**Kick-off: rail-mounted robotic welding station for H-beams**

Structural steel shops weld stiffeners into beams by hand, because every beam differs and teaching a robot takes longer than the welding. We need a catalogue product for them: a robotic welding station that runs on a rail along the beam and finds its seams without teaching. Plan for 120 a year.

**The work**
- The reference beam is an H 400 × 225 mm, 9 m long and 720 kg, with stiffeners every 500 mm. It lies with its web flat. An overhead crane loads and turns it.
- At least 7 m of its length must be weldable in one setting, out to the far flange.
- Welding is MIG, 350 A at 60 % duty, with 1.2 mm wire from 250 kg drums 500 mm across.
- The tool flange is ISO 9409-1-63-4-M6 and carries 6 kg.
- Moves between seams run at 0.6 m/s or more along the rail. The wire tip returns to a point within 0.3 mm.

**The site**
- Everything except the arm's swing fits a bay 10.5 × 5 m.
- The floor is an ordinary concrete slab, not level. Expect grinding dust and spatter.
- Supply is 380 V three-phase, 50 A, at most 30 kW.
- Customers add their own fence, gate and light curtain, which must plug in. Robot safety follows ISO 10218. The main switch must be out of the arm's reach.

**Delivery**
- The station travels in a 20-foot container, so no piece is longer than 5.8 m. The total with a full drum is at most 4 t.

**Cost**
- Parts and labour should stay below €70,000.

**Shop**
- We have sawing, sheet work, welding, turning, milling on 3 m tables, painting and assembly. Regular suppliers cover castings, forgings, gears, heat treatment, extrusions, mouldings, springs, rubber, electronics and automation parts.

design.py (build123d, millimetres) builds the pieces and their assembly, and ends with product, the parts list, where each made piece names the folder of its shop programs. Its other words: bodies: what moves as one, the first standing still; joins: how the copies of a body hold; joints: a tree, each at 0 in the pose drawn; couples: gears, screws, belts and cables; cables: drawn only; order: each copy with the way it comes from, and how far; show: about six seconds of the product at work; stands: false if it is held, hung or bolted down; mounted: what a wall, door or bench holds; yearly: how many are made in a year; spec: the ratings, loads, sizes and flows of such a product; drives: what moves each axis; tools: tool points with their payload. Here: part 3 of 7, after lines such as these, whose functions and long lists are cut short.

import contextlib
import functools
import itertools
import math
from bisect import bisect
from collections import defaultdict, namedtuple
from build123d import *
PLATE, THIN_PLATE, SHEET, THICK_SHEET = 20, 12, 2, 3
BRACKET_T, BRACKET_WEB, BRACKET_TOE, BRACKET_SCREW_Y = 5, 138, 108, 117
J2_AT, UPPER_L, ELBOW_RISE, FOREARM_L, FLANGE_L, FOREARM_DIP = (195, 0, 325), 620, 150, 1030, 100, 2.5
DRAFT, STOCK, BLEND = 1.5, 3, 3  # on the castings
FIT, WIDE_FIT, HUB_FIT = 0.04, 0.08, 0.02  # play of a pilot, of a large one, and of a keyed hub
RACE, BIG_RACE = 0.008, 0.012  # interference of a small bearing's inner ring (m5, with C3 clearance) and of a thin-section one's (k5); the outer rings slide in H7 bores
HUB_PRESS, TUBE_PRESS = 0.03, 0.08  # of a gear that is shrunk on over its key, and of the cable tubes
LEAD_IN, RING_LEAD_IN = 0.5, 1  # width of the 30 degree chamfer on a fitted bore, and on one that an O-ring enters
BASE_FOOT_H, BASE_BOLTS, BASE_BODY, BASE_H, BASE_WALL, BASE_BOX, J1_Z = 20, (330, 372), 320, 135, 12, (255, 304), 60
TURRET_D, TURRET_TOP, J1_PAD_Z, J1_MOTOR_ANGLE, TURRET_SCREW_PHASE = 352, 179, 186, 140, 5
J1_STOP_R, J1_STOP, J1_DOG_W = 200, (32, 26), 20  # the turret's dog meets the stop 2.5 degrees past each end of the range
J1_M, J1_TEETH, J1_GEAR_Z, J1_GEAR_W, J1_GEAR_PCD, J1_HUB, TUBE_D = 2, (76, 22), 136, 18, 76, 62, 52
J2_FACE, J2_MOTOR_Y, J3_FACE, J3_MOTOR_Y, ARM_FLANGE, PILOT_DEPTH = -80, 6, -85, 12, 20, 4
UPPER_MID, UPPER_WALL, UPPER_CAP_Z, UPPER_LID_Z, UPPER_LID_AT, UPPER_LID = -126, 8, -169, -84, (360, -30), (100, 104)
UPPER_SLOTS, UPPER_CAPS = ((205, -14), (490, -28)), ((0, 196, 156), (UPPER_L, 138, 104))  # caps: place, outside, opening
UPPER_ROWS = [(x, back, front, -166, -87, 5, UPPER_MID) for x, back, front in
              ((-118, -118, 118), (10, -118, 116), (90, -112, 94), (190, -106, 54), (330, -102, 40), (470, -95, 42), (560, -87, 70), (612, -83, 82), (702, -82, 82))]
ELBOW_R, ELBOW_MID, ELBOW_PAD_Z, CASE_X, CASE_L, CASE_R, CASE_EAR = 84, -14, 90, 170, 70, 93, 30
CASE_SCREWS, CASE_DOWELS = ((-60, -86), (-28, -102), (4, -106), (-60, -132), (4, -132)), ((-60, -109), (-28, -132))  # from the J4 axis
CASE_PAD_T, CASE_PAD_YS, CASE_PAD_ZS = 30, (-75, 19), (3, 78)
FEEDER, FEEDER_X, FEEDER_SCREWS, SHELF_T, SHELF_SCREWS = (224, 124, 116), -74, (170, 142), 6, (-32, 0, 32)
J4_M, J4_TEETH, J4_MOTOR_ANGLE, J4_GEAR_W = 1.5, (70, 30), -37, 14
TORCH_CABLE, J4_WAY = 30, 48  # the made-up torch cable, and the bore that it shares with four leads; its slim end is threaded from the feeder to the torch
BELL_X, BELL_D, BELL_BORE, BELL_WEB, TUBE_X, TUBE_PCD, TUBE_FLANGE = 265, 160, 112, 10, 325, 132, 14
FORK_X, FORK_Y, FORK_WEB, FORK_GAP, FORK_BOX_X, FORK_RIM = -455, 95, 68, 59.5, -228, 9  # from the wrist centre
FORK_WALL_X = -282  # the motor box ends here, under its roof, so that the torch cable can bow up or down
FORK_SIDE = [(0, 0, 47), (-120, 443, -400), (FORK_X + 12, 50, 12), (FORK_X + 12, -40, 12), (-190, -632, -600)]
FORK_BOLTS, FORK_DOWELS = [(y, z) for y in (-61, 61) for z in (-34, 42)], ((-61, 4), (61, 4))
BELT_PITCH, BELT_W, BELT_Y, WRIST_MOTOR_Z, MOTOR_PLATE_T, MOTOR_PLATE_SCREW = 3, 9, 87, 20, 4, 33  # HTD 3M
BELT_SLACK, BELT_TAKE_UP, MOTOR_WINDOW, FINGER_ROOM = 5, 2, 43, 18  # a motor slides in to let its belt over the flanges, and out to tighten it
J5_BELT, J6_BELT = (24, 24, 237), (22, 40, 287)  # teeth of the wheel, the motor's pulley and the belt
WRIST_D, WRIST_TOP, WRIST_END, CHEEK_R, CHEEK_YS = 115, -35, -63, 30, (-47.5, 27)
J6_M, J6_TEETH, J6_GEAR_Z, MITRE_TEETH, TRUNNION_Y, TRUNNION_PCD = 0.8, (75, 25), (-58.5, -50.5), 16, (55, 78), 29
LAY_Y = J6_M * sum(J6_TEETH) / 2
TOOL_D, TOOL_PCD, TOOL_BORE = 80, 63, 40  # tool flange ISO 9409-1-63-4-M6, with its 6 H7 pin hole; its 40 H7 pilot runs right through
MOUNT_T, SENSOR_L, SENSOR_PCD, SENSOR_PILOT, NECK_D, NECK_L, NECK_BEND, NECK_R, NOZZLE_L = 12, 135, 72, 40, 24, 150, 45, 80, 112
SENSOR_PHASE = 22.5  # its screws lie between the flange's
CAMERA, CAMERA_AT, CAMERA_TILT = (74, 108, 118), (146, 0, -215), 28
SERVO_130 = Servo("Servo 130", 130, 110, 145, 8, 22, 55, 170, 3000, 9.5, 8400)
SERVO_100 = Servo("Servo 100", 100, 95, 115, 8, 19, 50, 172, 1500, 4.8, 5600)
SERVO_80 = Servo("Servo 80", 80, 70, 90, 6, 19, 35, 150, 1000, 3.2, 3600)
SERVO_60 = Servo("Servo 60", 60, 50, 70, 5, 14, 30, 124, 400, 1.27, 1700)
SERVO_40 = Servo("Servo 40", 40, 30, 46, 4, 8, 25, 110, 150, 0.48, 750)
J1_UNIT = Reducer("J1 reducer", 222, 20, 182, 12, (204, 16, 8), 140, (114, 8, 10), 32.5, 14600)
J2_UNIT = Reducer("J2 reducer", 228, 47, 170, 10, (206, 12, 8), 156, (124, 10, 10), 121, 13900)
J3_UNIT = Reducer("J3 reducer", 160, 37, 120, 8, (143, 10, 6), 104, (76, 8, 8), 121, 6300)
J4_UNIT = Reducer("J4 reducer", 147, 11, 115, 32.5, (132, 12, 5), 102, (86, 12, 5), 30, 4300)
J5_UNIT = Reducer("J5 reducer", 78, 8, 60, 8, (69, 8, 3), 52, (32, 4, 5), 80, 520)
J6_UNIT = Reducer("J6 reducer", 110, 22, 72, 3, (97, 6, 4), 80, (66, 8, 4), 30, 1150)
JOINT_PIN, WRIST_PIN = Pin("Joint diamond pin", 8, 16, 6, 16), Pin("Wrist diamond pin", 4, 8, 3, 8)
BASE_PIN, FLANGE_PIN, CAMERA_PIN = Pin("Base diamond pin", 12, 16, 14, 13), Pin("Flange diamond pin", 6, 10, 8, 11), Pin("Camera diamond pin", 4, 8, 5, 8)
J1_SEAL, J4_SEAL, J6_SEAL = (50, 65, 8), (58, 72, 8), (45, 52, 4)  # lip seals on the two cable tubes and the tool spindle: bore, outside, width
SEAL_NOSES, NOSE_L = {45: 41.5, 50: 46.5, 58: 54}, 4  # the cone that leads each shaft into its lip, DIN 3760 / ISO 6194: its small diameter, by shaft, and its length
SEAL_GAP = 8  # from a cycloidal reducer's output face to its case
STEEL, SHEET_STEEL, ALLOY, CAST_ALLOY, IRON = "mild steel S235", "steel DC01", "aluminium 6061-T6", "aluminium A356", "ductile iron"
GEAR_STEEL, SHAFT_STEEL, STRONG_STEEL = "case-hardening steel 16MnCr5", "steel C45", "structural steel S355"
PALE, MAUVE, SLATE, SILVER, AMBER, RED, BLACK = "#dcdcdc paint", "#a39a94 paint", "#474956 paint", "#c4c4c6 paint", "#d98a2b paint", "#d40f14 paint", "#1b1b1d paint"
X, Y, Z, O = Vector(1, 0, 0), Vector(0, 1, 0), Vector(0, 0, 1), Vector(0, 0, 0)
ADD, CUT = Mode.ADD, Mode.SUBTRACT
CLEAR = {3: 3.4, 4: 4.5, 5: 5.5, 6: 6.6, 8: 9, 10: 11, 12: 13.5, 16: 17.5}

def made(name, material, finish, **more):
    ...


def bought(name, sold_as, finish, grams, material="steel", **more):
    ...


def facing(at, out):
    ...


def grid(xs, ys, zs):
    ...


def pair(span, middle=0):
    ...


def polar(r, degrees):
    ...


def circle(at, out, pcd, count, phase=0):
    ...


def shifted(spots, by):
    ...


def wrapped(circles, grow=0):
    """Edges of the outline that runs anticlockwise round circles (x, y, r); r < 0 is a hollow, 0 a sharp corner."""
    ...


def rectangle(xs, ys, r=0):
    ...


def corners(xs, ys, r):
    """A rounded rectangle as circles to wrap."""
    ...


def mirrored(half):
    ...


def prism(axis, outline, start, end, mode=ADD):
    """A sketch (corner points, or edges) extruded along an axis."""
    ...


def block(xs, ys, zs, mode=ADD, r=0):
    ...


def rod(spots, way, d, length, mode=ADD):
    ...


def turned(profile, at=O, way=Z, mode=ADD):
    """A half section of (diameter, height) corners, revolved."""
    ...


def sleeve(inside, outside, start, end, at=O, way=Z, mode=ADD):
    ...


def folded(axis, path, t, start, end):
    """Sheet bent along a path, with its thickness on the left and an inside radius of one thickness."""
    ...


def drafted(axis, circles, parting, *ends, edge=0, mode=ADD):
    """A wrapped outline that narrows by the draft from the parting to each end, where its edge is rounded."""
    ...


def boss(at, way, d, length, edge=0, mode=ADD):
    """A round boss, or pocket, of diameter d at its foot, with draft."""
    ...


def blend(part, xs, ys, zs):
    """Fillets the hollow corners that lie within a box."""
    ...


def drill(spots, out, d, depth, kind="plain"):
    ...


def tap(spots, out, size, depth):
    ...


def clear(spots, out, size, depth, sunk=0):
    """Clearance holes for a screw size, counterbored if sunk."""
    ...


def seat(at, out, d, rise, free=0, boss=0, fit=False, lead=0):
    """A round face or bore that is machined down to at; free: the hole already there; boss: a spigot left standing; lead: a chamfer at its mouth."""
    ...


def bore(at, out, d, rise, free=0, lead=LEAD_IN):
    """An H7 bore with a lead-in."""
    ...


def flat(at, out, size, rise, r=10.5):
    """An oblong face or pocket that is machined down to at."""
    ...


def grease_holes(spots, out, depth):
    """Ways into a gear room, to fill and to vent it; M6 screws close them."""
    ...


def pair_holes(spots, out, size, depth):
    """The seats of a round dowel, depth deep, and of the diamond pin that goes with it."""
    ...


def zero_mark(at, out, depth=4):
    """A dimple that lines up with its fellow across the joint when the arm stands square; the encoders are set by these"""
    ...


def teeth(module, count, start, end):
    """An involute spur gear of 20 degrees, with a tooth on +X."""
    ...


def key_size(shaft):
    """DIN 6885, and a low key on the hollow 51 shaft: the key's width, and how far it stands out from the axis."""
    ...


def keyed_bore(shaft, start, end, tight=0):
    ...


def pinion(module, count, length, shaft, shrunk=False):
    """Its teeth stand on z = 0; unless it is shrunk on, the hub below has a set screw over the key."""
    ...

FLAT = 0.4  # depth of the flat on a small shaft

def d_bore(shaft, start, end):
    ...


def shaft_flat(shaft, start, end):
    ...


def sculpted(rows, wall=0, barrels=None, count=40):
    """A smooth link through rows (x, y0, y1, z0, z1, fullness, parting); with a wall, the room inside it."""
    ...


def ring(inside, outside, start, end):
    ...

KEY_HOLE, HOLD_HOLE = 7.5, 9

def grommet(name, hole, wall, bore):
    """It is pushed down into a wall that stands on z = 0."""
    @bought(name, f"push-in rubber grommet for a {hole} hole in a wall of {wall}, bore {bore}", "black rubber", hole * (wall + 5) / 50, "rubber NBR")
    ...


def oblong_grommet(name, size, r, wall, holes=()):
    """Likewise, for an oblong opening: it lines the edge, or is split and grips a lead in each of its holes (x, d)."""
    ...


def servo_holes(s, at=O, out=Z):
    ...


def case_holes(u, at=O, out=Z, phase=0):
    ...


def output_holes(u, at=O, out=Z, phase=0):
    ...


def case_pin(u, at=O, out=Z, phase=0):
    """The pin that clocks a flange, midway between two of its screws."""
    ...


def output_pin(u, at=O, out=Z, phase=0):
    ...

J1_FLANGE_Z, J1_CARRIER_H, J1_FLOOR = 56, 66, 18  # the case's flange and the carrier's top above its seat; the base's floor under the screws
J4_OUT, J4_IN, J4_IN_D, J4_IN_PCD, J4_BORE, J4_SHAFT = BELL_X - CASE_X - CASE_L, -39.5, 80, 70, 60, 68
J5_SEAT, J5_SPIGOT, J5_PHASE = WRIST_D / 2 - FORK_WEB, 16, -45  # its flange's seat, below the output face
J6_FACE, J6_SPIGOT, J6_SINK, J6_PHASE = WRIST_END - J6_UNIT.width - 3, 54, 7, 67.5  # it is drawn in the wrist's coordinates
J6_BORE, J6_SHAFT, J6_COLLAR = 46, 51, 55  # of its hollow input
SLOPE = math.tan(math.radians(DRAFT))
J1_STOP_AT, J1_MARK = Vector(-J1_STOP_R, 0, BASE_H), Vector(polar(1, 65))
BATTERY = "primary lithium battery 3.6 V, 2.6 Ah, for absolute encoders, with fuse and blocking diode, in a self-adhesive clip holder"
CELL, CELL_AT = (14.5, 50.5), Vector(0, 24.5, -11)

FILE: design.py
@bought("Encoder battery", BATTERY, "blue plastic", 18)
def make_encoder_battery():
    with BuildPart() as p:
        rod(CELL_AT - X * CELL[1] / 2, X, *CELL)
    return p.part


J1_MOTOR_AT = Vector(*polar(J1_M * sum(J1_TEETH) / 2, J1_MOTOR_ANGLE), J1_PAD_Z)
TURRET_SCREWS, TURRET_PIN = (spots(J1_UNIT, Z * (J1_Z + J1_FLANGE_Z), Z, TURRET_SCREW_PHASE) for spots in (case_holes, case_pin))
PINION_POCKET = 54
TURRET_SCREWS = [q for q in TURRET_SCREWS if (q - J1_MOTOR_AT).cross(Z).length > PINION_POCKET / 2]  # fifteen: none under the pinion's pocket, whose floor holds the grease
TURRET_EYES = [Vector(*polar(154, a), TURRET_TOP) for a in (55, 150, 198, 305)]  # they hold the casting on the machine, and take lifting eyes
HARNESS_HOLES, HARNESS_EYE, HARNESS_EYE_D = grid((-70, -45), -38, J1_PAD_Z), Vector(-162, -38, 96), 46
J2_SEAT_Y = J2_FACE + SEAL_GAP + J2_UNIT.width
J1_GREASE, J2_GREASE = grid(10, pair(100, 8), J1_PAD_Z), grid(J2_AT[0], J2_MOTOR_Y, pair(156, J2_AT[2]))


@functools.cache
def turret_casting():
    low, rim, (x, _, z) = J1_Z + J1_FLANGE_Z - 2 * STOCK, BASE_H + 3, J2_AT
    with BuildPart() as hub:
        drafted(Y, corners(pair(300), (low, rim + 20), 6), 0, -150, 150)
        turned([(0, low - 1), (226, low - 1), (280, rim + 8), (0, rim + 8)], mode=Mode.INTERSECT)
    with BuildPart() as p:
        drafted(Y, corners(pair(380), (rim, TURRET_TOP), 6), 0, -180, 180)
        turned([(0, low), (TURRET_D, low), (TURRET_D, TURRET_TOP - 14, 8), (TURRET_D - 30, TURRET_TOP + 1), (0, TURRET_TOP + 1)], mode=Mode.INTERSECT)
        add(hub.part)
        drafted(Y, corners((-130, 38), (TURRET_TOP - 22, J1_PAD_Z + STOCK + 3), 10), 0, -58, 114, edge=5)
        boss(Vector(J2_AT), Y, 246, 56, edge=5)
        boss(Vector(J2_AT), -Y, 246, STOCK - J2_SEAT_Y)
        drafted(Y, [(x, z, 112), (54, 172, 10), (158, 166, 14)], 0, -20, 20, edge=4)
        blend(p.part, (-135, 42), (-62, 118), (TURRET_TOP - 12, TURRET_TOP + 1))
        blend(p.part, (70, 232), pair(44), (200, 305))
        for spot in circle(Vector(x, 56, z), Y, 252, 12, 15):  # flutes round the motor's collar
            boss(spot, -Y, 26, 28, edge=4, mode=CUT)
        drafted(Y, corners((160, J1_STOP_R + 12), (rim + 2, rim + 24), 4), 0, *pair(J1_DOG_W))  # the dog that meets the stop
        drafted(Y, [(-200, 158, 10), (40, 192, 10), (-200, 230, 10)], -180, -84, mode=CUT)  # room for the upper arm when it lies back
        boss(Vector(x, 56, z), -Y, 194, 56 - J2_MOTOR_Y - STOCK, edge=4, mode=CUT)
        boss(Vector(x, J2_MOTOR_Y + STOCK, z), -Y, 100, J2_MOTOR_Y + STOCK, mode=CUT)
        boss(Vector(x, J2_SEAT_Y - STOCK, z), Y, 101, STOCK - J2_SEAT_Y, mode=CUT)
    return p.part


@functools.cache
def turret_room():
    with BuildPart() as p:
        low, step = J1_Z + J1_FLANGE_Z - 12, J1_Z + J1_FLANGE_Z + J1_UNIT.spigot + 3
        turned([(0, low), (J1_UNIT.pilot - 8, low), (J1_UNIT.pilot - 8, step), (166, step + 4), (164, J1_GEAR_Z + J1_GEAR_W + 8, 5), (0, J1_GEAR_Z + J1_GEAR_W + 8)])
    return p.part


@made("Turret", IRON, SILVER)
def make_turret():
    with BuildPart() as p:
        add(turret_casting())
        add(turret_room(), mode=CUT)
        under, (x, _, z) = J1_Z + J1_FLANGE_Z, J2_AT
        seat(Z * under, -Z, 246, 6, free=170)
        bore(Z * (under + J1_UNIT.spigot + 1), -Z, J1_UNIT.pilot, J1_UNIT.spigot + 1, 170, RING_LEAD_IN)
        flat(Vector(-50, 28, J1_PAD_Z), Z, (182, 194), STOCK + 3)
        bore(J1_MOTOR_AT - Z * 4, Z, SERVO_100.pilot, 4)
        seat(J1_MOTOR_AT - Z * (SERVO_100.reach + 4), Z, PINION_POCKET, SERVO_100.reach)
        bore(Z * (J1_GEAR_Z + J1_GEAR_W + 7), Z, TUBE_D, J1_PAD_Z - J1_GEAR_Z - J1_GEAR_W - 7)
        tap(servo_holes(SERVO_100, J1_MOTOR_AT), Z, SERVO_100.screw, 20)
        tap(HARNESS_HOLES, Z, 6, 15)
        tap(TURRET_SCREWS, -Z, J1_UNIT.case[2], 20)
        drill(TURRET_PIN, -Z, 8, 17, "reamed")
        tap(TURRET_EYES, Z, 10, TURRET_TOP - BASE_H - 3)
        seat(Vector(x, J2_SEAT_Y, z), -Y, 250, STOCK, free=96)
        bore(Vector(x, J2_SEAT_Y + J2_UNIT.spigot + 1, z), -Y, J2_UNIT.pilot, J2_UNIT.spigot + 1, 96, RING_LEAD_IN)
        seat(Vector(x, J2_MOTOR_Y, z), Y, 182, STOCK + 1, free=96)
        seat(Vector(x, J2_SEAT_Y + J2_UNIT.spigot, z), Y, SERVO_130.pilot, J2_MOTOR_Y - J2_SEAT_Y - J2_UNIT.spigot, free=96, fit=True)
        tap(case_holes(J2_UNIT, Vector(x, J2_SEAT_Y, z), -Y), -Y, J2_UNIT.case[2], 24)
        tap(servo_holes(SERVO_130, Vector(x, J2_MOTOR_Y, z), Y), Y, SERVO_130.screw, 16)
        grease_holes(J1_GREASE, Z, J1_PAD_Z - J1_GEAR_Z - J1_GEAR_W - 8)
        grease_holes(J2_GREASE, Y, J2_MOTOR_Y - J2_SEAT_Y - J2_UNIT.spigot - 1)
        zero_mark(J1_MARK * TURRET_D / 2 + Z * (BASE_H + 15), J1_MARK)
        zero_mark((x + 123, J2_SEAT_Y + 7, z), X)
    return p.part


@made("J1 gear", GEAR_STEEL, "bright steel")
def make_j1_gear():
    with BuildPart() as p:
        teeth(J1_M, J1_TEETH[0], 0, J1_GEAR_W)
        rod(O, Z, J1_HUB, J1_GEAR_W, CUT)
        clear(circle(Z * J1_GEAR_W, Z, J1_GEAR_PCD, 6), Z, 5, J1_GEAR_W)
    return p.part


@made("J1 pinion", GEAR_STEEL, "bright steel")
def make_j1_pinion():
    return pinion(J1_M, J1_TEETH[1], J1_GEAR_W + 4, SERVO_100.shaft)


@made("J1 cable tube", ALLOY, "grey anodised")
def make_j1_cable_tube():
    """It keeps the harness off the reducer's spinning bore, and runs in the seal that keeps the grease above the base."""
    with BuildPart() as p:
        fast, end = J1_GEAR_Z + J1_GEAR_W + 8 - J1_PAD_Z, J1_Z - J1_SEAL[2] - NOSE_L - J1_PAD_Z
        turned([(44, end, 0.8), (SEAL_NOSES[J1_SEAL[0]], end), (J1_SEAL[0], end + NOSE_L), (J1_SEAL[0], fast), (TUBE_D + TUBE_PRESS, fast + 2), (TUBE_D + TUBE_PRESS, 0), (60, 0), (60, 6), (44, 6, 3)])
    return p.part


@made("Harness bracket", STEEL, SILVER)
def make_harness_bracket():
    with BuildPart() as p:
        x, y, z = HARNESS_EYE
        folded(Y, [(x - 33, z), (-122, z), (-122, 0), (-34, 0)], BRACKET_T, *pair(66, y))
        clear(shifted(HARNESS_HOLES, Z * (BRACKET_T - J1_PAD_Z)), Z, 6, BRACKET_T)
        drill([HARNESS_EYE + Z * BRACKET_T], Z, HARNESS_EYE_D, BRACKET_T)  # guides the welding cable, the water hoses and the feeder's lead
    return p.part


grommet("Grommet", HARNESS_EYE_D, BRACKET_T, HARNESS_EYE_D - 6)

# ================================================================ arm: upper arm (X along it from J2, Y forward, Z toward the motors)
UPPER_BARRELS = (-UPPER_ROWS[0][0], UPPER_ROWS[-1][0] - UPPER_L)
UPPER_JOINTS = ((0, J2_FACE, J2_UNIT), (UPPER_L, J3_FACE, J3_UNIT))
UPPER_CLIPS = [Vector(272, -68, -87), Vector(446, -62, -87)]  # in both faces: they hold the casting on the machine, and take a customer's conduit clips
LID_HOLES = grid(pair(UPPER_LID[0] - 16), pair(UPPER_LID[1] - 16), 0)

SLOT, SLOT_R, SLOT_Z = (96, 26), 12, UPPER_ROWS[0][4] - UPPER_WALL
ARM_LEADS = {"J3": 9, "J4": 7, "J5": 6, "J6": 6, "camera": 6, "air": 6, "sensor": 7, "gas": 8}  # what runs through the upper arm
LEAD_XS = {name: 11 * (k - 3.5) for k, name in enumerate(ARM_LEADS)}
oblong_grommet("Harness grommet", SLOT, SLOT_R, UPPER_WALL, [(LEAD_XS[name], d) for name, d in ARM_LEADS.items()])


def cap_holes(outside, opening, at=O, out=Z):
    return circle(at, out, (outside + opening) / 2, 6)


def upper_openings():
    """The cored openings: outline, and which face they lie in."""
    slots = [(corners(pair(SLOT[0], x), pair(SLOT[1], y), SLOT_R), 1) for x, y in UPPER_SLOTS]
    lid = corners(pair(UPPER_LID[0] - 32, UPPER_LID_AT[0]), pair(UPPER_LID[1] - 32, UPPER_LID_AT[1]), 12)
    return slots + [(lid, 1)] + [(corners(pair(opening + 0.2, x), pair(opening + 0.2), opening / 2), -1) for x, _, opening in UPPER_CAPS]


@functools.cache
def upper_arm_casting():
    with BuildPart() as p:
        add(sculpted(UPPER_ROWS, barrels=UPPER_BARRELS))
        for (x, face, u), (_, outside, _) in zip(UPPER_JOINTS, UPPER_CAPS):
            boss(Vector(x, 0, UPPER_MID), Z, u.face + 38, face + PILOT_DEPTH + STOCK - UPPER_MID)
            boss(Vector(x, 0, UPPER_MID), -Z, outside + 4, UPPER_MID - UPPER_CAP_Z + STOCK)
        drafted(Z, corners(pair(UPPER_LID[0] + 4, UPPER_LID_AT[0]), pair(UPPER_LID[1] + 4, UPPER_LID_AT[1]), 10), UPPER_MID, UPPER_LID_Z + STOCK)
    return p.part


@functools.cache
def upper_arm_room():
    with BuildPart() as p:
        add(sculpted(UPPER_ROWS, UPPER_WALL, UPPER_BARRELS))
        for (x, face, u), (_, _, opening) in zip(UPPER_JOINTS, UPPER_CAPS):
            rod(Vector(x, 0, face - ARM_FLANGE - STOCK), Z, opening + 12, ARM_FLANGE, CUT)
            rod(Vector(x, 0, UPPER_MID), -Z, opening, UPPER_MID - UPPER_CAP_Z + STOCK)
        for outline, side in upper_openings()[:3]:
            prism(Z, wrapped(outline), UPPER_MID, UPPER_LID_Z + STOCK)
    return p.part


@made("Upper arm", IRON, SLATE)
def make_upper_arm():
    with BuildPart() as p:
        add(upper_arm_casting())
        add(upper_arm_room(), mode=CUT)
        for (x, face, u), (_, outside, opening) in zip(UPPER_JOINTS, UPPER_CAPS):
            seat(Vector(x, 0, face + PILOT_DEPTH), Z, u.face + 42, STOCK)
            bore(Vector(x, 0, face), Z, u.face, PILOT_DEPTH)
            seat(Vector(x, 0, UPPER_CAP_Z), -Z, outside + 8, STOCK, free=opening)
            seat(Vector(x, 0, face - ARM_FLANGE), -Z, opening - 8, STOCK)
            clear(output_holes(u, Vector(x, 0, face - ARM_FLANGE), -Z), -Z, u.output[2], ARM_FLANGE)
            drill(output_pin(u, Vector(x, 0, face - ARM_FLANGE), -Z), -Z, JOINT_PIN.shank, ARM_FLANGE, "reamed")
            tap(cap_holes(outside, opening, Vector(x, 0, UPPER_CAP_Z), -Z), -Z, 5, 14)
        flat(Vector(*UPPER_LID_AT, UPPER_LID_Z), Z, (UPPER_LID[0] + 12, UPPER_LID[1] + 12), STOCK)
        tap(shifted(LID_HOLES, Vector(*UPPER_LID_AT, UPPER_LID_Z)), Z, 5, 14)
        tap(UPPER_CLIPS, Z, 8, 14)
        tap([Vector(q.X, q.Y, 2 * UPPER_MID - q.Z - 1) for q in UPPER_CLIPS], -Z, 8, 14)
        zero_mark((0, UPPER_BARRELS[0], UPPER_MID + 16), Y, 6)
        zero_mark((UPPER_L, -UPPER_BARRELS[1] - 1, UPPER_MID + 16), -Y, 6)
    return p.part


def arm_cap(_, outside, opening):
    with BuildPart() as p:
        rod(O, Z, outside, THICK_SHEET)
        clear(cap_holes(outside, opening, Z * THICK_SHEET), Z, 5, THICK_SHEET)
    return p.part


@made("Shoulder cap", SHEET_STEEL, SLATE)
def make_shoulder_cap():
    return arm_cap(*UPPER_CAPS[0])


@made("Elbow cap", SHEET_STEEL, SLATE)
def make_elbow_cap():
    return arm_cap(*UPPER_CAPS[1])


@made("Harness lid", SHEET_STEEL, SLATE)
def make_harness_lid():
    with BuildPart() as p:
        block(pair(UPPER_LID[0]), pair(UPPER_LID[1]), (0, THICK_SHEET), r=8)
        clear(shifted(LID_HOLES, Z * THICK_SHEET), Z, 5, THICK_SHEET)
    return p.part


# ================================================================ arm: elbow (X along the forearm from J3)
J3_SEAT_Y = J3_FACE + SEAL_GAP + J3_UNIT.width
ELBOW_CLIPS = [Vector(106, ELBOW_MID + 8, -20), Vector(116, ELBOW_MID + 8, 32), Vector(-95, ELBOW_MID + 8, 0)]  # likewise
J3_GREASE = grid(0, J3_MOTOR_Y, pair(100))
SHELF_HOLES = grid(SHELF_SCREWS, ELBOW_MID, ELBOW_PAD_Z)
J4_MOTOR_AT = Vector(polar(J4_M * sum(J4_TEETH) / 2, J4_MOTOR_ANGLE))
CASE_LUG = Vector(0, 104, 12)  # it holds the casting on the machine
CASE_FLOOR, J4_TUBE_D, J4_TUBE_COLLAR, GREASE_HOLES = 12, 59, 64, [Vector(-38, 20, -STOCK), Vector(24, 36, -STOCK)]


def on_pad(spots):
    return [Vector(CASE_X, y, ELBOW_RISE + z) for y, z in spots]


@functools.cache
def elbow_casting():
    with BuildPart() as p:
        mid = Y * ELBOW_MID
        for way, end in ((Y, J3_MOTOR_Y + STOCK), (-Y, J3_SEAT_Y - STOCK)):
            boss(mid, way, 2 * ELBOW_R, abs(end - ELBOW_MID))
        drafted(Y, [(0, 0, 72), (104, -32, 30), (152, 24, 10), (152, 62, 10)], ELBOW_MID, *pair(44, ELBOW_MID), edge=4)
        drafted(Y, corners((CASE_X - CASE_PAD_T, CASE_X + STOCK + 1), CASE_PAD_ZS, 5), ELBOW_MID, *CASE_PAD_YS, edge=3)
        drafted(Y, corners(pair(96), (52, ELBOW_PAD_Z + STOCK), 6), ELBOW_MID, *pair(40, ELBOW_MID), edge=3)
        drafted(Y, [(-95, 0, 11), (-70, -8, 14), (-70, 8, 14)], ELBOW_MID, *pair(16, ELBOW_MID), edge=3)
        for side, end in ((1, J3_MOTOR_Y + STOCK), (-1, J3_SEAT_Y - STOCK)):
            drafted(Y, [(106, -22, 19), (124, 36, 15), (104, 36, 13)], ELBOW_MID + 22 * side, ELBOW_MID + 8 * side, edge=4, mode=CUT)
            boss(Y * end, -Y * side, SERVO_80.pilot - 7, abs(end - ELBOW_MID), mode=CUT)
        blend(p.part, (-88, -78), pair(20, ELBOW_MID), pair(44))
    return p.part


@made("Elbow", CAST_ALLOY, "#6d6e70 paint")
def make_elbow():
    with BuildPart() as p:
        add(elbow_casting())
        u, floor = J3_UNIT, J3_SEAT_Y + J3_UNIT.spigot + 1
        seat(Y * J3_SEAT_Y, -Y, 2 * ELBOW_R + 2, STOCK, free=58)
        bore(Y * floor, -Y, u.pilot, u.spigot + 1, 58, RING_LEAD_IN)
        seat(Y * J3_MOTOR_Y, Y, 2 * ELBOW_R + 2, STOCK, free=58)
        bore(Y * (floor - 1), Y, SERVO_80.pilot, J3_MOTOR_Y - floor + 1, 58)
        flat(Vector(CASE_X, sum(CASE_PAD_YS) / 2, sum(CASE_PAD_ZS) / 2), X, (116, 96), STOCK + 1)
        flat(Vector(0, ELBOW_MID, ELBOW_PAD_Z), Z, (118, 62), STOCK)
        tap(case_holes(u, Y * J3_SEAT_Y, -Y), -Y, u.case[2], 20)
        tap(servo_holes(SERVO_80, Y * J3_MOTOR_Y, Y), Y, SERVO_80.screw, 18)
        tap(on_pad(CASE_SCREWS), X, 10, 25)
        pair_holes(on_pad(CASE_DOWELS), X, FLANGE_PIN, 12)
        tap(SHELF_HOLES, Z, 6, 15)
        tap(ELBOW_CLIPS, Y, 8, 16)
        grease_holes(J3_GREASE, Y, J3_MOTOR_Y - floor)
        zero_mark((-ELBOW_R, J3_SEAT_Y + 7, 0), -X)
    return p.part


def feeder_holes(z):
    return grid(pair(FEEDER_SCREWS[0], FEEDER_X), pair(FEEDER_SCREWS[1]), z)


@made("Feeder shelf", STEEL, BLACK)
def make_feeder_shelf():
    with BuildPart() as p:
        block((FEEDER_X - FEEDER[0] / 2, SHELF_SCREWS[-1] + 10), pair(FEEDER_SCREWS[1] + 16), (0, SHELF_T), r=8)
        clear(shifted(SHELF_HOLES, Z * (SHELF_T - ELBOW_PAD_Z)), Z, 6, SHELF_T)
        tap(feeder_holes(SHELF_T), Z, 6, SHELF_T)
    return p.part


FEEDER_SOLD, FEEDER_AXIS = "insulated four-roll robot MIG feeder 42 V 100 W with tacho, driven by the welder, with gas valve, water ports and Euro socket", ELBOW_RISE - ELBOW_PAD_Z - SHELF_T
FEEDER_ENDS = (FEEDER_X - FEEDER[0] / 2 - 70, FEEDER_X + FEEDER[0] / 2 + 14)
FEEDER_PORTS = {name: Vector(FEEDER_X - FEEDER[0] / 2 - 12, y, z) for name, y, z in
                (("power", 42, 28), ("flow", 44, 58), ("return", 44, 78), ("control", 24, 94), ("sensor", -46, 24), ("gas", -28, 24))}  # on its back


@bought("Feeder case", FEEDER_SOLD, "#3a3a3c paint", 4400, "aluminium")
def make_feeder_case():
    with BuildPart() as p:
        (back, front), half, top = pair(FEEDER[0], FEEDER_X), FEEDER[1] / 2, FEEDER[2]
        prism(X, mirrored([(half, 9, 6), (half, top - 20), (half - 16, top)]), back, front)
        for side in (-1, 1):
            block(pair(FEEDER_SCREWS[0] + 20, FEEDER_X), sorted((side * (half - 20), side * (FEEDER_SCREWS[1] / 2 + 7))), (0, 4))
            block(pair(FEEDER_SCREWS[0] + 20, FEEDER_X), sorted((side * (half - 20), side * (half - 8))), (4, 9))
        turned([(0, 0), (46, 0), (46, 12), (26, 16), (26, 40), (16, 42), (16, back - FEEDER_ENDS[0]), (0, back - FEEDER_ENDS[0])], Vector(back, 0, FEEDER_AXIS), -X)
        rod(Vector(front, 0, FEEDER_AXIS), X, 44, FEEDER_ENDS[1] - front)
        for name, spot in FEEDER_PORTS.items():
            rod(spot, X, 26 if name == "power" else 14, back - spot.X)
        clear(feeder_holes(4), Z, 6, 4)
    return p.part


@bought("Feeder lid", FEEDER_SOLD, "#e4e4e4 paint", 300, "aluminium")
def make_feeder_lid():
    with BuildPart() as p:
        half, top = FEEDER[1] / 2, FEEDER[2]
        prism(X, [(16 - half, top), (half - 16, top), (half, top - 20), (half, 34), (half + 2, 34), (half + 2, top - 19), (half - 15, top + 2), (16 - half, top + 2)],
              *pair(FEEDER[0] - 30, FEEDER_X))
        block(pair(FEEDER[0] - 80, FEEDER_X), (half, half + 3), (top - 38, top - 27), CUT)
        prism(Y, rectangle(pair(130, FEEDER_X), (40, top - 44), 5), half + 1, half + 3, CUT)  # the window on the rolls
        rod(Vector(FEEDER_X + 15 - FEEDER[0] / 2, 20 - half, top + 4.5), X, 8, FEEDER[0] - 30)  # its hinge
        for x in pair(FEEDER[0] / 2, FEEDER_X):  # and its two latches
            block(pair(22, x), (half - 36, half - 20), (top + 2, top + 7), r=3)
    return p.part


@functools.cache
def gear_case_casting():
    """Z runs along the forearm from the face that lies on the elbow."""
    with BuildPart() as p:
        boss(Z * -STOCK, Z, 2 * CASE_R + 4, CASE_L + 2 * STOCK, edge=3)
        drafted(Z, [(0, 0, CASE_R - 8), (J4_MOTOR_AT.X, J4_MOTOR_AT.Y, 47)], -STOCK, 46, edge=6)
        drafted(Z, [(-60, -40, 16), *((*q, 16) for q in CASE_SCREWS[-2:]), (34, -60, 16)], -STOCK, CASE_EAR + 2, edge=3)
        drafted(Z, [(CASE_LUG.X, CASE_LUG.Y, 11), (-8, 80, 14), (8, 80, 14)], -STOCK, CASE_LUG.Z, edge=3)
        boss(Z * (CASE_L + STOCK), -Z, J4_UNIT.pilot - 6, CASE_L + STOCK - CASE_FLOOR - STOCK, mode=CUT)
        blend(p.part, (35, 96), (-90, -10), (42, 47))
        blend(p.part, pair(40), (90, 98), (-STOCK - 1, CASE_LUG.Z + 1))
        drafted(Z, corners(pair(64), (CASE_R - 18, CASE_R + 5), 6), -STOCK, CASE_L - 18, edge=3)  # the pad on its top
    return p.part


@made("Gear case", CAST_ALLOY, SILVER)
def make_gear_case():
    with BuildPart() as p:
        add(gear_case_casting())
        flat(Vector(sum(CASE_PAD_YS) / 2, sum(CASE_PAD_ZS) / 2 - ELBOW_RISE, 0), -Z, (118, 92), STOCK)
        flat(J4_MOTOR_AT, -Z, (SERVO_60.frame + 6, SERVO_60.frame + 6), STOCK, r=8.5)
        seat(O, -Z, J4_TUBE_COLLAR + 4, STOCK)
        bore(J4_MOTOR_AT + Z * 35, -Z, SERVO_60.pilot, 35)
        seat(Z * CASE_L, Z, 2 * CASE_R + 6, STOCK, free=100)
        bore(Z * CASE_FLOOR, Z, J4_UNIT.pilot, CASE_L - CASE_FLOOR, lead=RING_LEAD_IN)
        seat(O, Z, J4_TUBE_D, CASE_FLOOR, fit=True)
        tap(case_holes(J4_UNIT, Z * CASE_L), Z, J4_UNIT.case[2], 16)
        tap(servo_holes(SERVO_60, J4_MOTOR_AT, -Z), -Z, SERVO_60.screw, 15)
        clear([Vector(*q, CASE_EAR + 2) for q in CASE_SCREWS], Z, 10, CASE_EAR + 2 + STOCK, sunk=2)
        drill([Vector(*q, CASE_EAR + 2) for q in CASE_DOWELS], Z, 6, CASE_EAR + 2 + STOCK, "reamed")
        clear([CASE_LUG], Z, 6, CASE_LUG.Z + STOCK)
        tap(GREASE_HOLES, -Z, 6, CASE_FLOOR + 2 * STOCK)
        zero_mark((0, CASE_R + 1, CASE_L - 8), Y)
    return p.part


@made("J4 gear", GEAR_STEEL, "bright steel")
def make_j4_gear():
    """z = 0 lies on the reducer's input."""
    with BuildPart() as p:
        teeth(J4_M, J4_TEETH[0], 2 - J4_GEAR_W, 2)
        turned([(0, 2), (J4_IN_D, 2), (J4_IN_D, 0), (J4_BORE + 1, 0), (J4_BORE + 1, -J4_GEAR_W), (0, -J4_GEAR_W)], mode=CUT)
        clear(circle(Z * (2 - J4_GEAR_W), -Z, J4_IN_PCD, 6), -Z, 4, J4_GEAR_W - 2)
    return p.part


@made("J4 pinion", GEAR_STEEL, "bright steel")
def make_j4_pinion():
    return pinion(J4_M, J4_TEETH[1], J4_GEAR_W + 2, SERVO_60.shaft)


@made("J4 cable tube", ALLOY, "grey anodised")
def make_j4_cable_tube():
    """It keeps the cables off the reducer's spinning bore, and runs in the seal that keeps the grease out of the forearm."""
    with BuildPart() as p:
        end, track, fast = BELL_X - CASE_X + BELL_WEB + 1 + NOSE_L, J4_SEAL[0], J4_TUBE_D + TUBE_PRESS
        turned([(J4_WAY, -3, 5), (J4_TUBE_COLLAR, -3), (J4_TUBE_COLLAR, 0), (fast, 0), (fast, CASE_FLOOR), (track, CASE_FLOOR + 2), (track, end - NOSE_L), (SEAL_NOSES[track], end), (J4_WAY, end, 2.5)])
    return p.part


# ================================================================ arm: forearm
BELL_L, TUBE_L, SPIGOT, TUBE_BACKS = TUBE_X - BELL_X, FOREARM_L + FORK_X - TUBE_X, 5, (58, 55)
TUBE_ROWS = [(x, -w, w, -h, h, 5, 0) for x, w, h in ((6, 55, 55), (40, 50, 50), (TUBE_L - 50, 48, 45), (TUBE_L - 6, 52, 46))]


def tube_holes(at, out):
    return [facing(at, out).from_local_coords(polar(TUBE_PCD / 2, 90 * k + a)) for k in range(4) for a in (-13, 13)]


@made("Forearm bell", ALLOY, "#e0e0e2 paint")
def make_forearm_bell():
    """z = 0 lies on the reducer's output; the skirt covers the reducer."""
    with BuildPart() as p:
        u, skirt = J4_UNIT, 3 - J4_OUT
        (_, seal, width), lead = J4_SEAL, RING_LEAD_IN
        turned([(seal - 3, 0), (u.face, 0), (u.face, -2.5), (u.face + 1, -3), (u.od + 3, -3), (u.od + 3, skirt), (BELL_D - 2, skirt), (BELL_D, skirt + 1), (BELL_D, BELL_L - 3),
                (BELL_D - 6, BELL_L), (BELL_BORE + 2, BELL_L), (BELL_BORE, BELL_L - 1), (BELL_BORE, BELL_WEB),
                (seal + lead, BELL_WEB), (seal, BELL_WEB - lead), (seal, BELL_WEB - width), (seal - 3, BELL_WEB - width)])
        clear(output_holes(u, Z * BELL_WEB), Z, u.output[2], BELL_WEB)
        drill(output_pin(u, Z * BELL_WEB), Z, WRIST_PIN.shank, BELL_WEB, "reamed")
        zero_mark((0, BELL_D / 2, BELL_WEB / 2), Y)
        tap(tube_holes(Z * BELL_L, Z), Z, 6, 17)
    return p.part


@functools.cache
def forearm_tube_casting():
    with BuildPart() as p:
        drafted(Z, corners((-SPIGOT - STOCK - 1, TUBE_FLANGE + 4), pair(170), 4), 0, -76, 76)
        rod(X * -20, X, 148, 60, Mode.INTERSECT)
        add(sculpted(TUBE_ROWS, count=12))
        drafted(Z, corners((TUBE_L - TUBE_FLANGE - 3.5, TUBE_L + STOCK + 1), pair(146), 6), 0, -50, 58, edge=3)
        drafted(Z, corners((58, TUBE_L - 58), pair(52), 8), 0, 52, edge=2)  # the raised pad on its back
        blend(p.part, (55, TUBE_L - 55), pair(56), (42, 52))
        drafted(Z, corners((84, TUBE_L - 84), pair(104), 6), 0, *pair(40), edge=2)  # and one on each side
    return p.part


@functools.cache
def forearm_tube_room():
    with BuildPart() as p:
        add(sculpted([(TUBE_FLANGE + 6, *TUBE_ROWS[0][1:]), *TUBE_ROWS[1:3], (TUBE_L - TUBE_FLANGE - 6, *TUBE_ROWS[2][1:])], 8, count=12))
        rod(X * -12, X, 66, TUBE_L + 18)
    return p.part


@made("Forearm tube", CAST_ALLOY, "#8e8f92 paint")
def make_forearm_tube():
    with BuildPart() as p:
        add(forearm_tube_casting())
        add(forearm_tube_room(), mode=CUT)
        seat(X * -SPIGOT, -X, 152, STOCK + 2, free=64)
        seat(O, -X, 156, SPIGOT, boss=BELL_BORE - WIDE_FIT, fit=True)
        flat(Vector(TUBE_L, 0, 4), X, (168, 130), STOCK + 2)
        for side in (-1, 1):  # back faces for the screws
            rear, front = (sorted((side * near, side * 90)) for near in TUBE_BACKS)
            block(pair(4, TUBE_FLANGE + 2), rear, pair(180), CUT)
            block(pair(4, TUBE_FLANGE + 2), pair(180), rear, CUT)
            block(pair(4, TUBE_L - TUBE_FLANGE - 2), front, pair(180), CUT)
        clear(tube_holes(O, -X), -X, 6, TUBE_FLANGE)
        clear([Vector(TUBE_L, *q) for q in FORK_BOLTS], X, 6, TUBE_FLANGE)
        drill([Vector(TUBE_L, *q) for q in FORK_DOWELS], X, 6, TUBE_FLANGE, "reamed")
    return p.part


def belt_span(wheel, pulley, count):
    """The distance between the axes at which a belt of count teeth is taut."""
    r1, r2, span = wheel * BELT_PITCH / (2 * math.pi), pulley * BELT_PITCH / (2 * math.pi), 300
    for _ in range(8):
        a = math.asin((r1 - r2) / span)
        span = (BELT_PITCH * count - r1 * (math.pi + 2 * a) - r2 * (math.pi - 2 * a)) / (2 * math.cos(a))
    return span


J5_MOTOR_X, J6_MOTOR_X = (-math.sqrt(belt_span(*belt) ** 2 - WRIST_MOTOR_Z ** 2) for belt in (J5_BELT, J6_BELT))
WRIST_MOTORS = ((J5_MOTOR_X, -1), (J6_MOTOR_X, 1))  # each with the side that its belt is on
MOTOR_PLATE_L = 2 * (MOTOR_PLATE_SCREW + BELT_SLACK + 6)
COVER_SCREWS = [Vector(round(q.X), 0, round(q.Y, 1)) for q in (Wire(wrapped(FORK_SIDE, -FORK_RIM / 2)) @ t for t in (0.05, 0.2, 0.4, 0.49, 0.68, 0.84))]
FORK_HOLDS = grid((-110, -255), 0, 10)  # they hold the casting on the machine, and are plugged
FORK_WAY_AT = Vector(FORK_X, 0, -4)  # where the cables come in from the tube


def fork_side(grow, back=0):
    return [(x + back * (x < FORK_X / 2), z, r + grow) for x, z, r in FORK_SIDE]


@functools.cache
def fork_casting():
    with BuildPart() as p:
        drafted(Y, fork_side(SLOPE * FORK_Y, -STOCK), 0, *pair(2 * (FORK_Y + STOCK)))
        pocket = [(x, z, r + 5) if x < FORK_X / 2 else (x, z, r) for x, z, r in fork_side(-FORK_RIM, 18)]
        pocket[2:4] = [(x, z - math.copysign(5, z), r) for x, z, r in pocket[2:4]]
        for side in (-1, 1):
            drafted(Y, pocket, side * (FORK_Y + STOCK), side * (FORK_WEB + STOCK), edge=3, mode=CUT)
    return p.part


def fork_gap():
    """Between the prongs, and on under the roof to the motor box."""
    prism(Z, [(80, -FORK_GAP), (80, FORK_GAP), (FORK_BOX_X, FORK_GAP, 32), (FORK_BOX_X, -FORK_GAP, 32)], -70, 70)
    prism(Y, [(FORK_WALL_X, -70), (FORK_BOX_X + 40, -70), (FORK_BOX_X + 40, 39), (FORK_WALL_X, 45, 8)], *pair(2 * FORK_GAP))


@functools.cache
def fork_room():
    """The gap between the prongs, the motor box and the torch cable's way through both."""
    with BuildPart() as p:
        fork_gap()
        prism(Y, [(FORK_X + 20, -44, 8), (FORK_WALL_X - 9, -34, 8), (FORK_WALL_X - 9, 46, 8), (FORK_X + 20, 55, 8)], *pair(2 * FORK_GAP))
        rod(FORK_WAY_AT - X * 8, X, 66, 40)
        prism(X, rectangle(pair(68), (-33.5, 10), 14), FORK_WALL_X - 20, FORK_WALL_X + 5)
    return p.part


@made("Fork", CAST_ALLOY, "#ededed paint")
def make_fork():
    with BuildPart() as p:
        add(fork_casting())
        add(fork_room(), mode=CUT)
        flat(Vector(FORK_X, 0, 5), -X, (2 * FORK_Y + 14, 136), STOCK + 4)
        for x, side in WRIST_MOTORS:
            out, play = Y * side, BELT_SLACK + BELT_TAKE_UP
            flat(out * FORK_Y + Vector(FORK_X / 2 + 22, 0, 5), out, (80 - FORK_X, 140), STOCK)
            seat(out * FORK_WEB, out, J5_UNIT.od + 2, FORK_Y - FORK_WEB)
            flat(out * FORK_WEB + Vector(x + play / 2 - BELT_TAKE_UP, 0, WRIST_MOTOR_Z), out, (MOTOR_PLATE_L + play + 2, MOTOR_WINDOW), STOCK + 4, r=5.5)
            tap(grid(pair(2 * MOTOR_PLATE_SCREW, x), side * FORK_WEB, WRIST_MOTOR_Z), out, 4, 12)
            tap(shifted(COVER_SCREWS, out * FORK_Y), out, 4, 12)
            drill(shifted(FORK_HOLDS, out * (FORK_WEB + STOCK + 1)), out, HOLD_HOLE, FORK_WEB + STOCK + 1 - FORK_GAP)
            for window, belt_side in WRIST_MOTORS:  # at a motor's far end the window goes down to its plug
                deeper = FINGER_ROOM * (belt_side != side)
                flat(out * (FORK_GAP - 0.5) + Vector(window + play / 2 - BELT_TAKE_UP, 0, WRIST_MOTOR_Z - deeper / 2), out, (MOTOR_WINDOW + play, MOTOR_WINDOW + deeper), FORK_WEB + STOCK + 4.5 - FORK_GAP, r=5.5)
        bore(Y * (1 - FORK_GAP), -Y, J5_UNIT.pilot, FORK_WEB + 1 - FORK_GAP)
        tap(case_holes(J5_UNIT, Y * -FORK_WEB, -Y), -Y, J5_UNIT.case[2], FORK_WEB - FORK_GAP)
        bore(Y * (FORK_WEB - 7.5), Y, 52, 7.5)  # the outer ring floats in it
        seat(Y * (FORK_GAP - 1), Y, 48, FORK_WEB - 6.5 - FORK_GAP)
        zero_mark((0, -FORK_GAP - 4.5, -48), -Z)
        tap([Vector(FORK_X, *q) for q in FORK_BOLTS], -X, 6, 16)
        pair_holes([Vector(FORK_X, *q) for q in FORK_DOWELS], -X, FLANGE_PIN, 12)
    return p.part


@made("Belt cover", "aluminium 5052-H32", "#77787a paint")
def make_belt_cover():
    with BuildPart() as p:
        prism(Y, wrapped(FORK_SIDE), *pair(THICK_SHEET))
        clear(shifted(COVER_SCREWS, Y * THICK_SHEET / 2), Y, 4, THICK_SHEET)
    return p.part


@made("Motor plate", STEEL, "zinc steel")
def make_motor_plate():
    with BuildPart() as p:
        block(pair(MOTOR_PLATE_L), pair(MOTOR_WINDOW - 2), (0, MOTOR_PLATE_T), r=5)
        rod(O, Z, SERVO_40.pilot + 0.3, MOTOR_PLATE_T, CUT)
        for x in pair(2 * MOTOR_PLATE_SCREW):  # slots that tighten the belt
            prism(Z, wrapped([(x - BELT_SLACK, 0, CLEAR[4] / 2), (x + BELT_TAKE_UP, 0, CLEAR[4] / 2)]), 0, MOTOR_PLATE_T, CUT)
        tap(servo_holes(SERVO_40, Z * MOTOR_PLATE_T), Z, SERVO_40.screw, MOTOR_PLATE_T)
    return p.part


BELT_BACK, BELT_LAND, BELT_TOOTH = 0.8, 0.38, ((-0.9, 0), (-0.45, 1.1), (0.45, 1.1), (0.9, 0))


def pulley_grip(keyed):
    """How far from the axis a pulley's set screw bears: on the key, or on the flat."""
    return key_size(8)[1] if keyed else 4 - FLAT


def pulley(count, phase=0, keyed=True):
    """A flanged pulley with a groove at phase, the belt's middle on z = 0 and its hub below."""
    sold_as = f"timing pulley HTD 3M, {count} teeth, {BELT_W} mm belt, bore 8 with {'keyway' if keyed else 'flat'}, tapped M3 for a set screw"

    @bought(f"Pulley {count}", sold_as, "aluminium", 4 + 0.02 * count ** 2, "aluminium")
    def make_pulley():
        r, groove = count * BELT_PITCH / (2 * math.pi) - BELT_LAND, ((-1.1, 0), (-0.7, 1.25), (0.7, 1.25), (1.1, 0))
        with BuildPart() as p:
            prism(Z, [polar(r - depth, phase + 360 * k / count + math.degrees(u / r)) for k in range(count) for u, depth in groove], -5, 5)
            rod(grid(0, 0, (-6, 5)), Z, round(2 * r + 4), 1)
            rod(Z * -6, -Z, 13, 2.5)
            if keyed:
                keyed_bore(8, -9, 6, -HUB_FIT)
            else:
                d_bore(8 + HUB_FIT + RACE, -9, 6)
            tap([X * r], X, 3, r - pulley_grip(keyed) + 0.6)
        return p.part


def belt_point(belt, s, h):
    """The point s along the loop, clockwise from the top of the wheel, and h outside the pitch line; the motor lies along +X."""
    r1, r2 = (n * BELT_PITCH / (2 * math.pi) for n in belt[:2])
    span = belt_span(*belt)
    a = math.asin((r1 - r2) / span)
    run, arc = span * math.cos(a), r2 * (math.pi - 2 * a)
    if s < run:
        return (r1 + h) * math.sin(a) + s * math.cos(a), (r1 + h) * math.cos(a) - s * math.sin(a)
    if s < run + arc:
        x, y = polar(r2 + h, 90 - math.degrees(a + (s - run) / r2))
        return span + x, y
    if s < 2 * run + arc:
        s -= run + arc
        return span + (r2 + h) * math.sin(a) - s * math.cos(a), -(r2 + h) * math.cos(a) - s * math.sin(a)
    return polar(r1 + h, math.degrees(a - (s - 2 * run - arc) / r1) - 90)


def belt_phases(belt):
    """The angles of a tooth that lies on the wheel, and of one on the motor's pulley."""
    span = belt_span(*belt)
    on_wheel, on_pulley = (belt_point(belt, (k + 0.5) * BELT_PITCH, 0) for k in (belt[2] - 3, round(span / BELT_PITCH) + 3))
    return math.degrees(math.atan2(on_wheel[1], on_wheel[0])), math.degrees(math.atan2(on_pulley[1], on_pulley[0] - span))


def timing_belt(name, belt):
    @bought(name, f"timing belt HTD 3M, {BELT_W} wide, endless, {BELT_PITCH * belt[2]} long", "black rubber", 0.06 * belt[2], "rubber", flexible=True)
    def make_belt():
        r1, r2 = (n * BELT_PITCH / (2 * math.pi) + BELT_BACK for n in belt[:2])
        with BuildPart() as p:
            prism(Z, wrapped([(0, 0, r1), (belt_span(*belt), 0, r2)]), *pair(BELT_W))
            prism(Z, [belt_point(belt, (k + 0.5) * BELT_PITCH + u, 0.02 - BELT_LAND - depth) for k in range(belt[2]) for u, depth in BELT_TOOTH], *pair(BELT_W), CUT)
        return p.part


def belt_plane(x, side):
    return Plane(Y * side * BELT_Y, x_dir=(x, 0, WRIST_MOTOR_Z), z_dir=Y * side)


CROSS_TURN = 180 / MITRE_TEETH  # the cross shaft stands half a tooth round
pulley(J5_BELT[0])
pulley(J6_BELT[1])
pulley(J6_BELT[0], belt_phases(J6_BELT)[0] - math.degrees(math.atan2(WRIST_MOTOR_Z, J6_MOTOR_X)) + FOREARM_DIP - CROSS_TURN, keyed=False)
timing_belt("J5 belt", J5_BELT)
timing_belt("J6 belt", J6_BELT)

# ================================================================ arm: wrist (from the wrist centre; Y is the J5 axis, the flange lies toward -Z)
ROOM_Z, LAY_RACE_ZS, CROSS_RACE_YS, MITRE_HUB = -48, (-48, -24), (57, 73), 16  # the gear room's roof; where the small bearings begin
SLEEVE_D, SLEEVE_SCREW_Z, MOUTH_D = 15 - FIT, -30, 48
RING_GROOVE_D, RING_GROOVE_W = 38.5, 1.6  # for a snap ring SW 40, which keeps the trunnion's bearing on its shoulder
CLIP_AT, CLIP_WAYS = Vector(*polar(49, -30), WRIST_TOP), {"camera": Vector(polar(16, -30)), "air": Vector(polar(24, -30))}
TRUNNION_HOLES = [Vector(x, TRUNNION_Y[0], z) for x, z in (polar(TRUNNION_PCD / 2, a) for a in (0, 90, 180))]
CHEEK_SIDE = mirrored([(CHEEK_R, WRIST_TOP), (CHEEK_R, CHEEK_R, CHEEK_R - 0.5)])


@made("Wrist body", ALLOY, "#5b5c60 paint")
def make_wrist_body():
    with BuildPart() as p:
        half = WRIST_D / 2
        rod(Z * WRIST_END, Z, WRIST_D, WRIST_TOP - WRIST_END)
        prism(Y, CHEEK_SIDE, -half, CHEEK_YS[0])
        prism(Y, CHEEK_SIDE, CHEEK_YS[1], half)
        bore(Z * ROOM_Z, -Z, J6_UNIT.pilot, ROOM_Z - WRIST_END)
        seat(Vector(0, LAY_Y, ROOM_Z), -Z, 23, ROOM_Z - WRIST_END)
        bore(Z * (ROOM_Z + J6_SEAL[2]), -Z, J6_SEAL[1], J6_SEAL[2])
        seat(Z * WRIST_TOP, -Z, MOUTH_D, WRIST_TOP - ROOM_Z - J6_SEAL[2])
        bore(Vector(0, LAY_Y, LAY_RACE_ZS[1] + 5), -Z, 15, LAY_RACE_ZS[1] + 5 - ROOM_Z)
        drill([Vector(0, LAY_Y, LAY_RACE_ZS[1] + 5)], -Z, 10, 6)
        tap([Vector(0, half, SLEEVE_SCREW_Z)], Y, 3, half - LAY_Y - 6.7)
        tap(case_holes(J6_UNIT, Z * WRIST_END, -Z), -Z, J6_UNIT.case[2], 13)
        tap([CLIP_AT], Z, 4, 9)
        bore(Y * TRUNNION_Y[0], Y, 40, half - TRUNNION_Y[0])
        seat(Y * (LAY_Y - 10), Y, 20.4, TRUNNION_Y[0] + 10 - LAY_Y)
        seat(Vector(0, LAY_Y - 10, -8.5), Y, 20, TRUNNION_Y[0] + 10 - LAY_Y)
        tap(TRUNNION_HOLES, Y, 4, 15)
        drill(output_holes(J5_UNIT, Y * TRUNNION_Y[0], Y, J5_PHASE), Y, KEY_HOLE, TRUNNION_Y[0] - CHEEK_YS[1])  # the key reaches the far cheek's screws through these
        clear(output_holes(J5_UNIT, Y * -half, -Y, J5_PHASE), -Y, J5_UNIT.output[2], half + CHEEK_YS[0])
        drill(output_pin(J5_UNIT, Y * -half, -Y, J5_PHASE), -Y, WRIST_PIN.shank, half + CHEEK_YS[0], "reamed")
        bore(Y * (4 - half), -Y, J5_SPIGOT, 4)
        zero_mark((0, -half, WRIST_END + 8), -Y)
    return p.part


@bought("Lead clip", "screw-on cable clamp for two of 6 mm, with a 4.5 hole", "black plastic", 3, "PA6")
def make_lead_clip():
    with BuildPart() as p:
        prism(Z, wrapped([(0, 0, 4.5), (CLIP_WAYS["air"].X, CLIP_WAYS["air"].Y, 6)]), 0, 6)
        for name, spot in CLIP_WAYS.items():
            rod(spot, Z, ARM_LEADS[name], 6, CUT)
        clear([Z * 6], Z, 4, 6)
    return p.part


@bought("Cable bush", f"push-in cable bush for a {MOUTH_D} hole, bore {TOOL_BORE}, with a rounded mouth", "black plastic", 5, "PA6")
def make_cable_bush():
    """The torch cable bends and turns on it, clear of the spindle's end"""
    with BuildPart() as p:
        turned([(TOOL_BORE, -4), (MOUTH_D - 0.6, -4), (MOUTH_D + 0.08, -3.5), (MOUTH_D + 0.08, 0), (MOUTH_D + 5, 0), (MOUTH_D + 5, 2.5), (TOOL_BORE, 2.5, 6)])
    return p.part

@made("Bearing sleeve", SHAFT_STEEL, "bright steel")
def make_bearing_sleeve():
    """Locked by a set screw between the lay shaft's outer rings, it takes the mitre gear's thrust."""
    with BuildPart() as p:
        sleeve(12, SLEEVE_D, LAY_RACE_ZS[0] + 5, LAY_RACE_ZS[1])
    return p.part


@bought("Mitre spacer", "spacer ring 6 x 8 x 3, steel", "bright steel", 0.5)
def make_mitre_spacer():
    return ring(6.1, 8, LAY_RACE_ZS[1] + 5, -MITRE_HUB)


@made("Trunnion", SHAFT_STEEL, "bright steel")
def make_trunnion():
    """It carries the wrist in the near prong and the J6 cross shaft in its bore; z is the wrist's y."""
    with BuildPart() as p:
        (start, end), (near, far), face, race = TRUNNION_Y, CROSS_RACE_YS, WRIST_D / 2 + 0.5, FORK_WEB - 7
        turned([(17, start), (39.4, start), (40 - FIT, start + 0.3), (40 - FIT, face), (43, face), (43, race), (40 + BIG_RACE, race), (40 + BIG_RACE, FORK_WEB + 4), (39.6, FORK_WEB + 5), (39.6, end),
                (16.6, end), (16, end - 0.5), (16, far), (13, far), (13, near + 5), (16, near + 5), (16, start + 0.8)])
        sleeve(RING_GROOVE_D, 43, FORK_WEB, FORK_WEB + RING_GROOVE_W, mode=CUT)
        clear([Vector(q.X, -q.Z, end) for q in TRUNNION_HOLES], Z, 4, end - start, sunk=4.5)
    return p.part


@bought("Snap ring", "snap ring SW 40 x 1.5 for shafts", "blackened steel", 3, "spring steel")
def make_snap_ring():
    with BuildPart() as p:
        sleeve(RING_GROOVE_D, 43.1, 0, 1.5)
        block((0, 22), pair(4), (0, 1.5), CUT)
    return p.part


@made("Cross shaft", SHAFT_STEEL, "bright steel")
def make_cross_shaft():
    with BuildPart() as p:
        start, step, race, end = LAY_Y + 6, LAY_Y + MITRE_HUB, CROSS_RACE_YS[0], BELT_Y + 6
        turned([(0, start), (5.4, start), (6 + RACE, start + 0.3), (6 + RACE, step), (10, step), (10, race), (8 + RACE, race), (8 + RACE, end - 0.3), (7.4, end), (0, end)])  # the collar takes the mitre gear's thrust
        shaft_flat(6, start, step)
        shaft_flat(8, BELT_Y - 8.5, end)
    return p.part


@bought("Mitre gear", f"hardened mitre gear, module 1, {MITRE_TEETH} teeth, 1.3 N m, 2.6 peak, bore 6 with flat", "bright steel", 7)
def make_mitre_gear():
    """The cones' tip is the origin, the hub lies toward -z and a tooth on +X."""
    r, toe, lean = MITRE_TEETH / 2, 0.7, math.sqrt(0.5)
    with BuildPart() as p:
        root = r - 1.25 * lean, -r - 1.25 * lean
        turned([(0, -MITRE_HUB), (12, -MITRE_HUB), (12, root[1] - 1), (2 * root[0], root[1] - 1), (2 * root[0], root[1]), (2 * toe * root[0], toe * root[1]), (0, toe * root[1])])
        d_bore(6, -MITRE_HUB, 0)
        heel = [Vector(r + h * lean, w, -r + h * lean) for h, w in ((-1.5, -0.8), (0, -0.7), (0.95, -0.26), (0.95, 0.26), (0, 0.7), (-1.5, 0.8))]
        tooth = Solid.make_loft([Wire.make_polygon([q * f for q in heel]) for f in (0.99, toe + 0.02)], ruled=True)
        with PolarLocations(0, MITRE_TEETH):
            add(tooth)
    return p.part


@made("Lay shaft", GEAR_STEEL, "bright steel")
def make_lay_shaft():
    with BuildPart() as p:
        teeth(J6_M, J6_TEETH[1], J6_GEAR_Z[0] - 1, J6_GEAR_Z[1] + 1)
        turned([(0, J6_GEAR_Z[1] + 1), (8, J6_GEAR_Z[1] + 1), (8, LAY_RACE_ZS[0]), (6 + RACE, LAY_RACE_ZS[0]), (6 + RACE, -7.3), (5.4, -7), (0, -7)])
        shaft_flat(6, -MITRE_HUB, -7)
    return p.part


@made("J6 gear", GEAR_STEEL, "bright steel")
def make_j6_gear():
    """It is shrunk on the reducer's input, over a key."""
    with BuildPart() as p:
        teeth(J6_M, J6_TEETH[0], *J6_GEAR_Z)
        keyed_bore(J6_SHAFT, *J6_GEAR_Z, HUB_PRESS)
    return p.part


TOOL_HOLES, TOOL_PIN, TOOL_SINK = circle(O, Z, TOOL_PCD, 4, 45), circle(O, Z, TOOL_PCD, 1), 4.5
SPINDLE_TOP = ROOM_Z + J6_SEAL[2] + NOSE_L


@made("Tool spindle", SHAFT_STEEL, "bright steel")
def make_tool_spindle():
    """The tool flange, with a tube that leads the torch cable through the reducer and runs in the gear room's seal."""
    with BuildPart() as p:
        end, track, spigot, flange = -FLANGE_L, J6_SEAL[0], J6_SPIGOT - FIT, J6_FACE + FLANGE_L
        turned([(TOOL_BORE + 1, end), (TOOL_D - 1, end), (TOOL_D - FIT, end + 0.5), (TOOL_D - FIT, J6_FACE), (spigot, J6_FACE), (spigot, J6_FACE + 2.5), (spigot - 1, J6_FACE + 3), (track, J6_FACE + 3),
                (track, SPINDLE_TOP - NOSE_L), (SEAL_NOSES[track], SPINDLE_TOP), (TOOL_BORE + 0.6, SPINDLE_TOP), (TOOL_BORE, SPINDLE_TOP - 0.3), (TOOL_BORE, end + 0.5)])
        clear(output_holes(J6_UNIT, Z * end, -Z, J6_PHASE), -Z, J6_UNIT.output[2], flange, sunk=TOOL_SINK)
        drill(output_pin(J6_UNIT, Z * end, -Z, J6_PHASE), -Z, WRIST_PIN.shank, flange, "reamed")
        tap(shifted(TOOL_HOLES, Z * end), -Z, 6, flange)
        drill(shifted(TOOL_PIN, Z * end), -Z, 6, flange, "reamed")
        zero_mark((0, -TOOL_D / 2, J6_FACE - 4), -Y, 2)
    return p.part


# ---------------------------------------------------------------- torch and camera
MOUNT_SIDE, MOUNT_EAR_HOLES, MOUNT_PINS, MOUNT_SINK = [(0, 0, 45), (86, 0, 17)], grid((68, 86), 0, 0), [Vector(58, -8), Vector(92, 8)], 6.5
CAMERA_PLACE = Pos(CAMERA_AT) * Rot(0, CAMERA_TILT, 0)
CAMERA_HOLES, CAMERA_PINS = grid(-CAMERA[0] / 2, 0, (-12, 12)), [Vector(-CAMERA[0] / 2, 8 * side, -21 * side) for side in (-1, 1)]
SENSOR_Z, NECK_Z = -FLANGE_L - MOUNT_T, -FLANGE_L - MOUNT_T - SENSOR_L
NECK_TURN = Vector(-NECK_R, 0, NECK_Z - NECK_L)
NECK_WAY = (-Z).rotate(Axis.Y, NECK_BEND)
NOZZLE_AT = NECK_TURN + (X * NECK_R).rotate(Axis.Y, NECK_BEND)
TORCH = "water-cooled robot MIG torch 500 A, 45 degree neck, with insulated shock sensor, liner, tip and nozzle"


def on_camera(spot):
    return Plane(CAMERA_PLACE).from_local_coords(spot)


@made("Torch mount", ALLOY, "black anodised")
def make_torch_mount():
    with BuildPart() as p:
        prism(Z, wrapped(MOUNT_SIDE), -MOUNT_T, 2)
        bore(O, Z, TOOL_D, 2)
        bore(O, -Z, SENSOR_PILOT, MOUNT_T)
        clear(shifted(TOOL_HOLES, Z * -MOUNT_T), -Z, 6, MOUNT_T, sunk=MOUNT_SINK)
        drill(TOOL_PIN, Z, 6, MOUNT_T, "reamed")
        drill(shifted(MOUNT_PINS, Z * 2), Z, 4, MOUNT_T + 2, "reamed")
        tap(circle(Z * -MOUNT_T, -Z, SENSOR_PCD, 4, SENSOR_PHASE), -Z, 5, MOUNT_T + 2)
        clear(shifted(MOUNT_EAR_HOLES, Z * 2), Z, 5, MOUNT_T + 2)
    return p.part
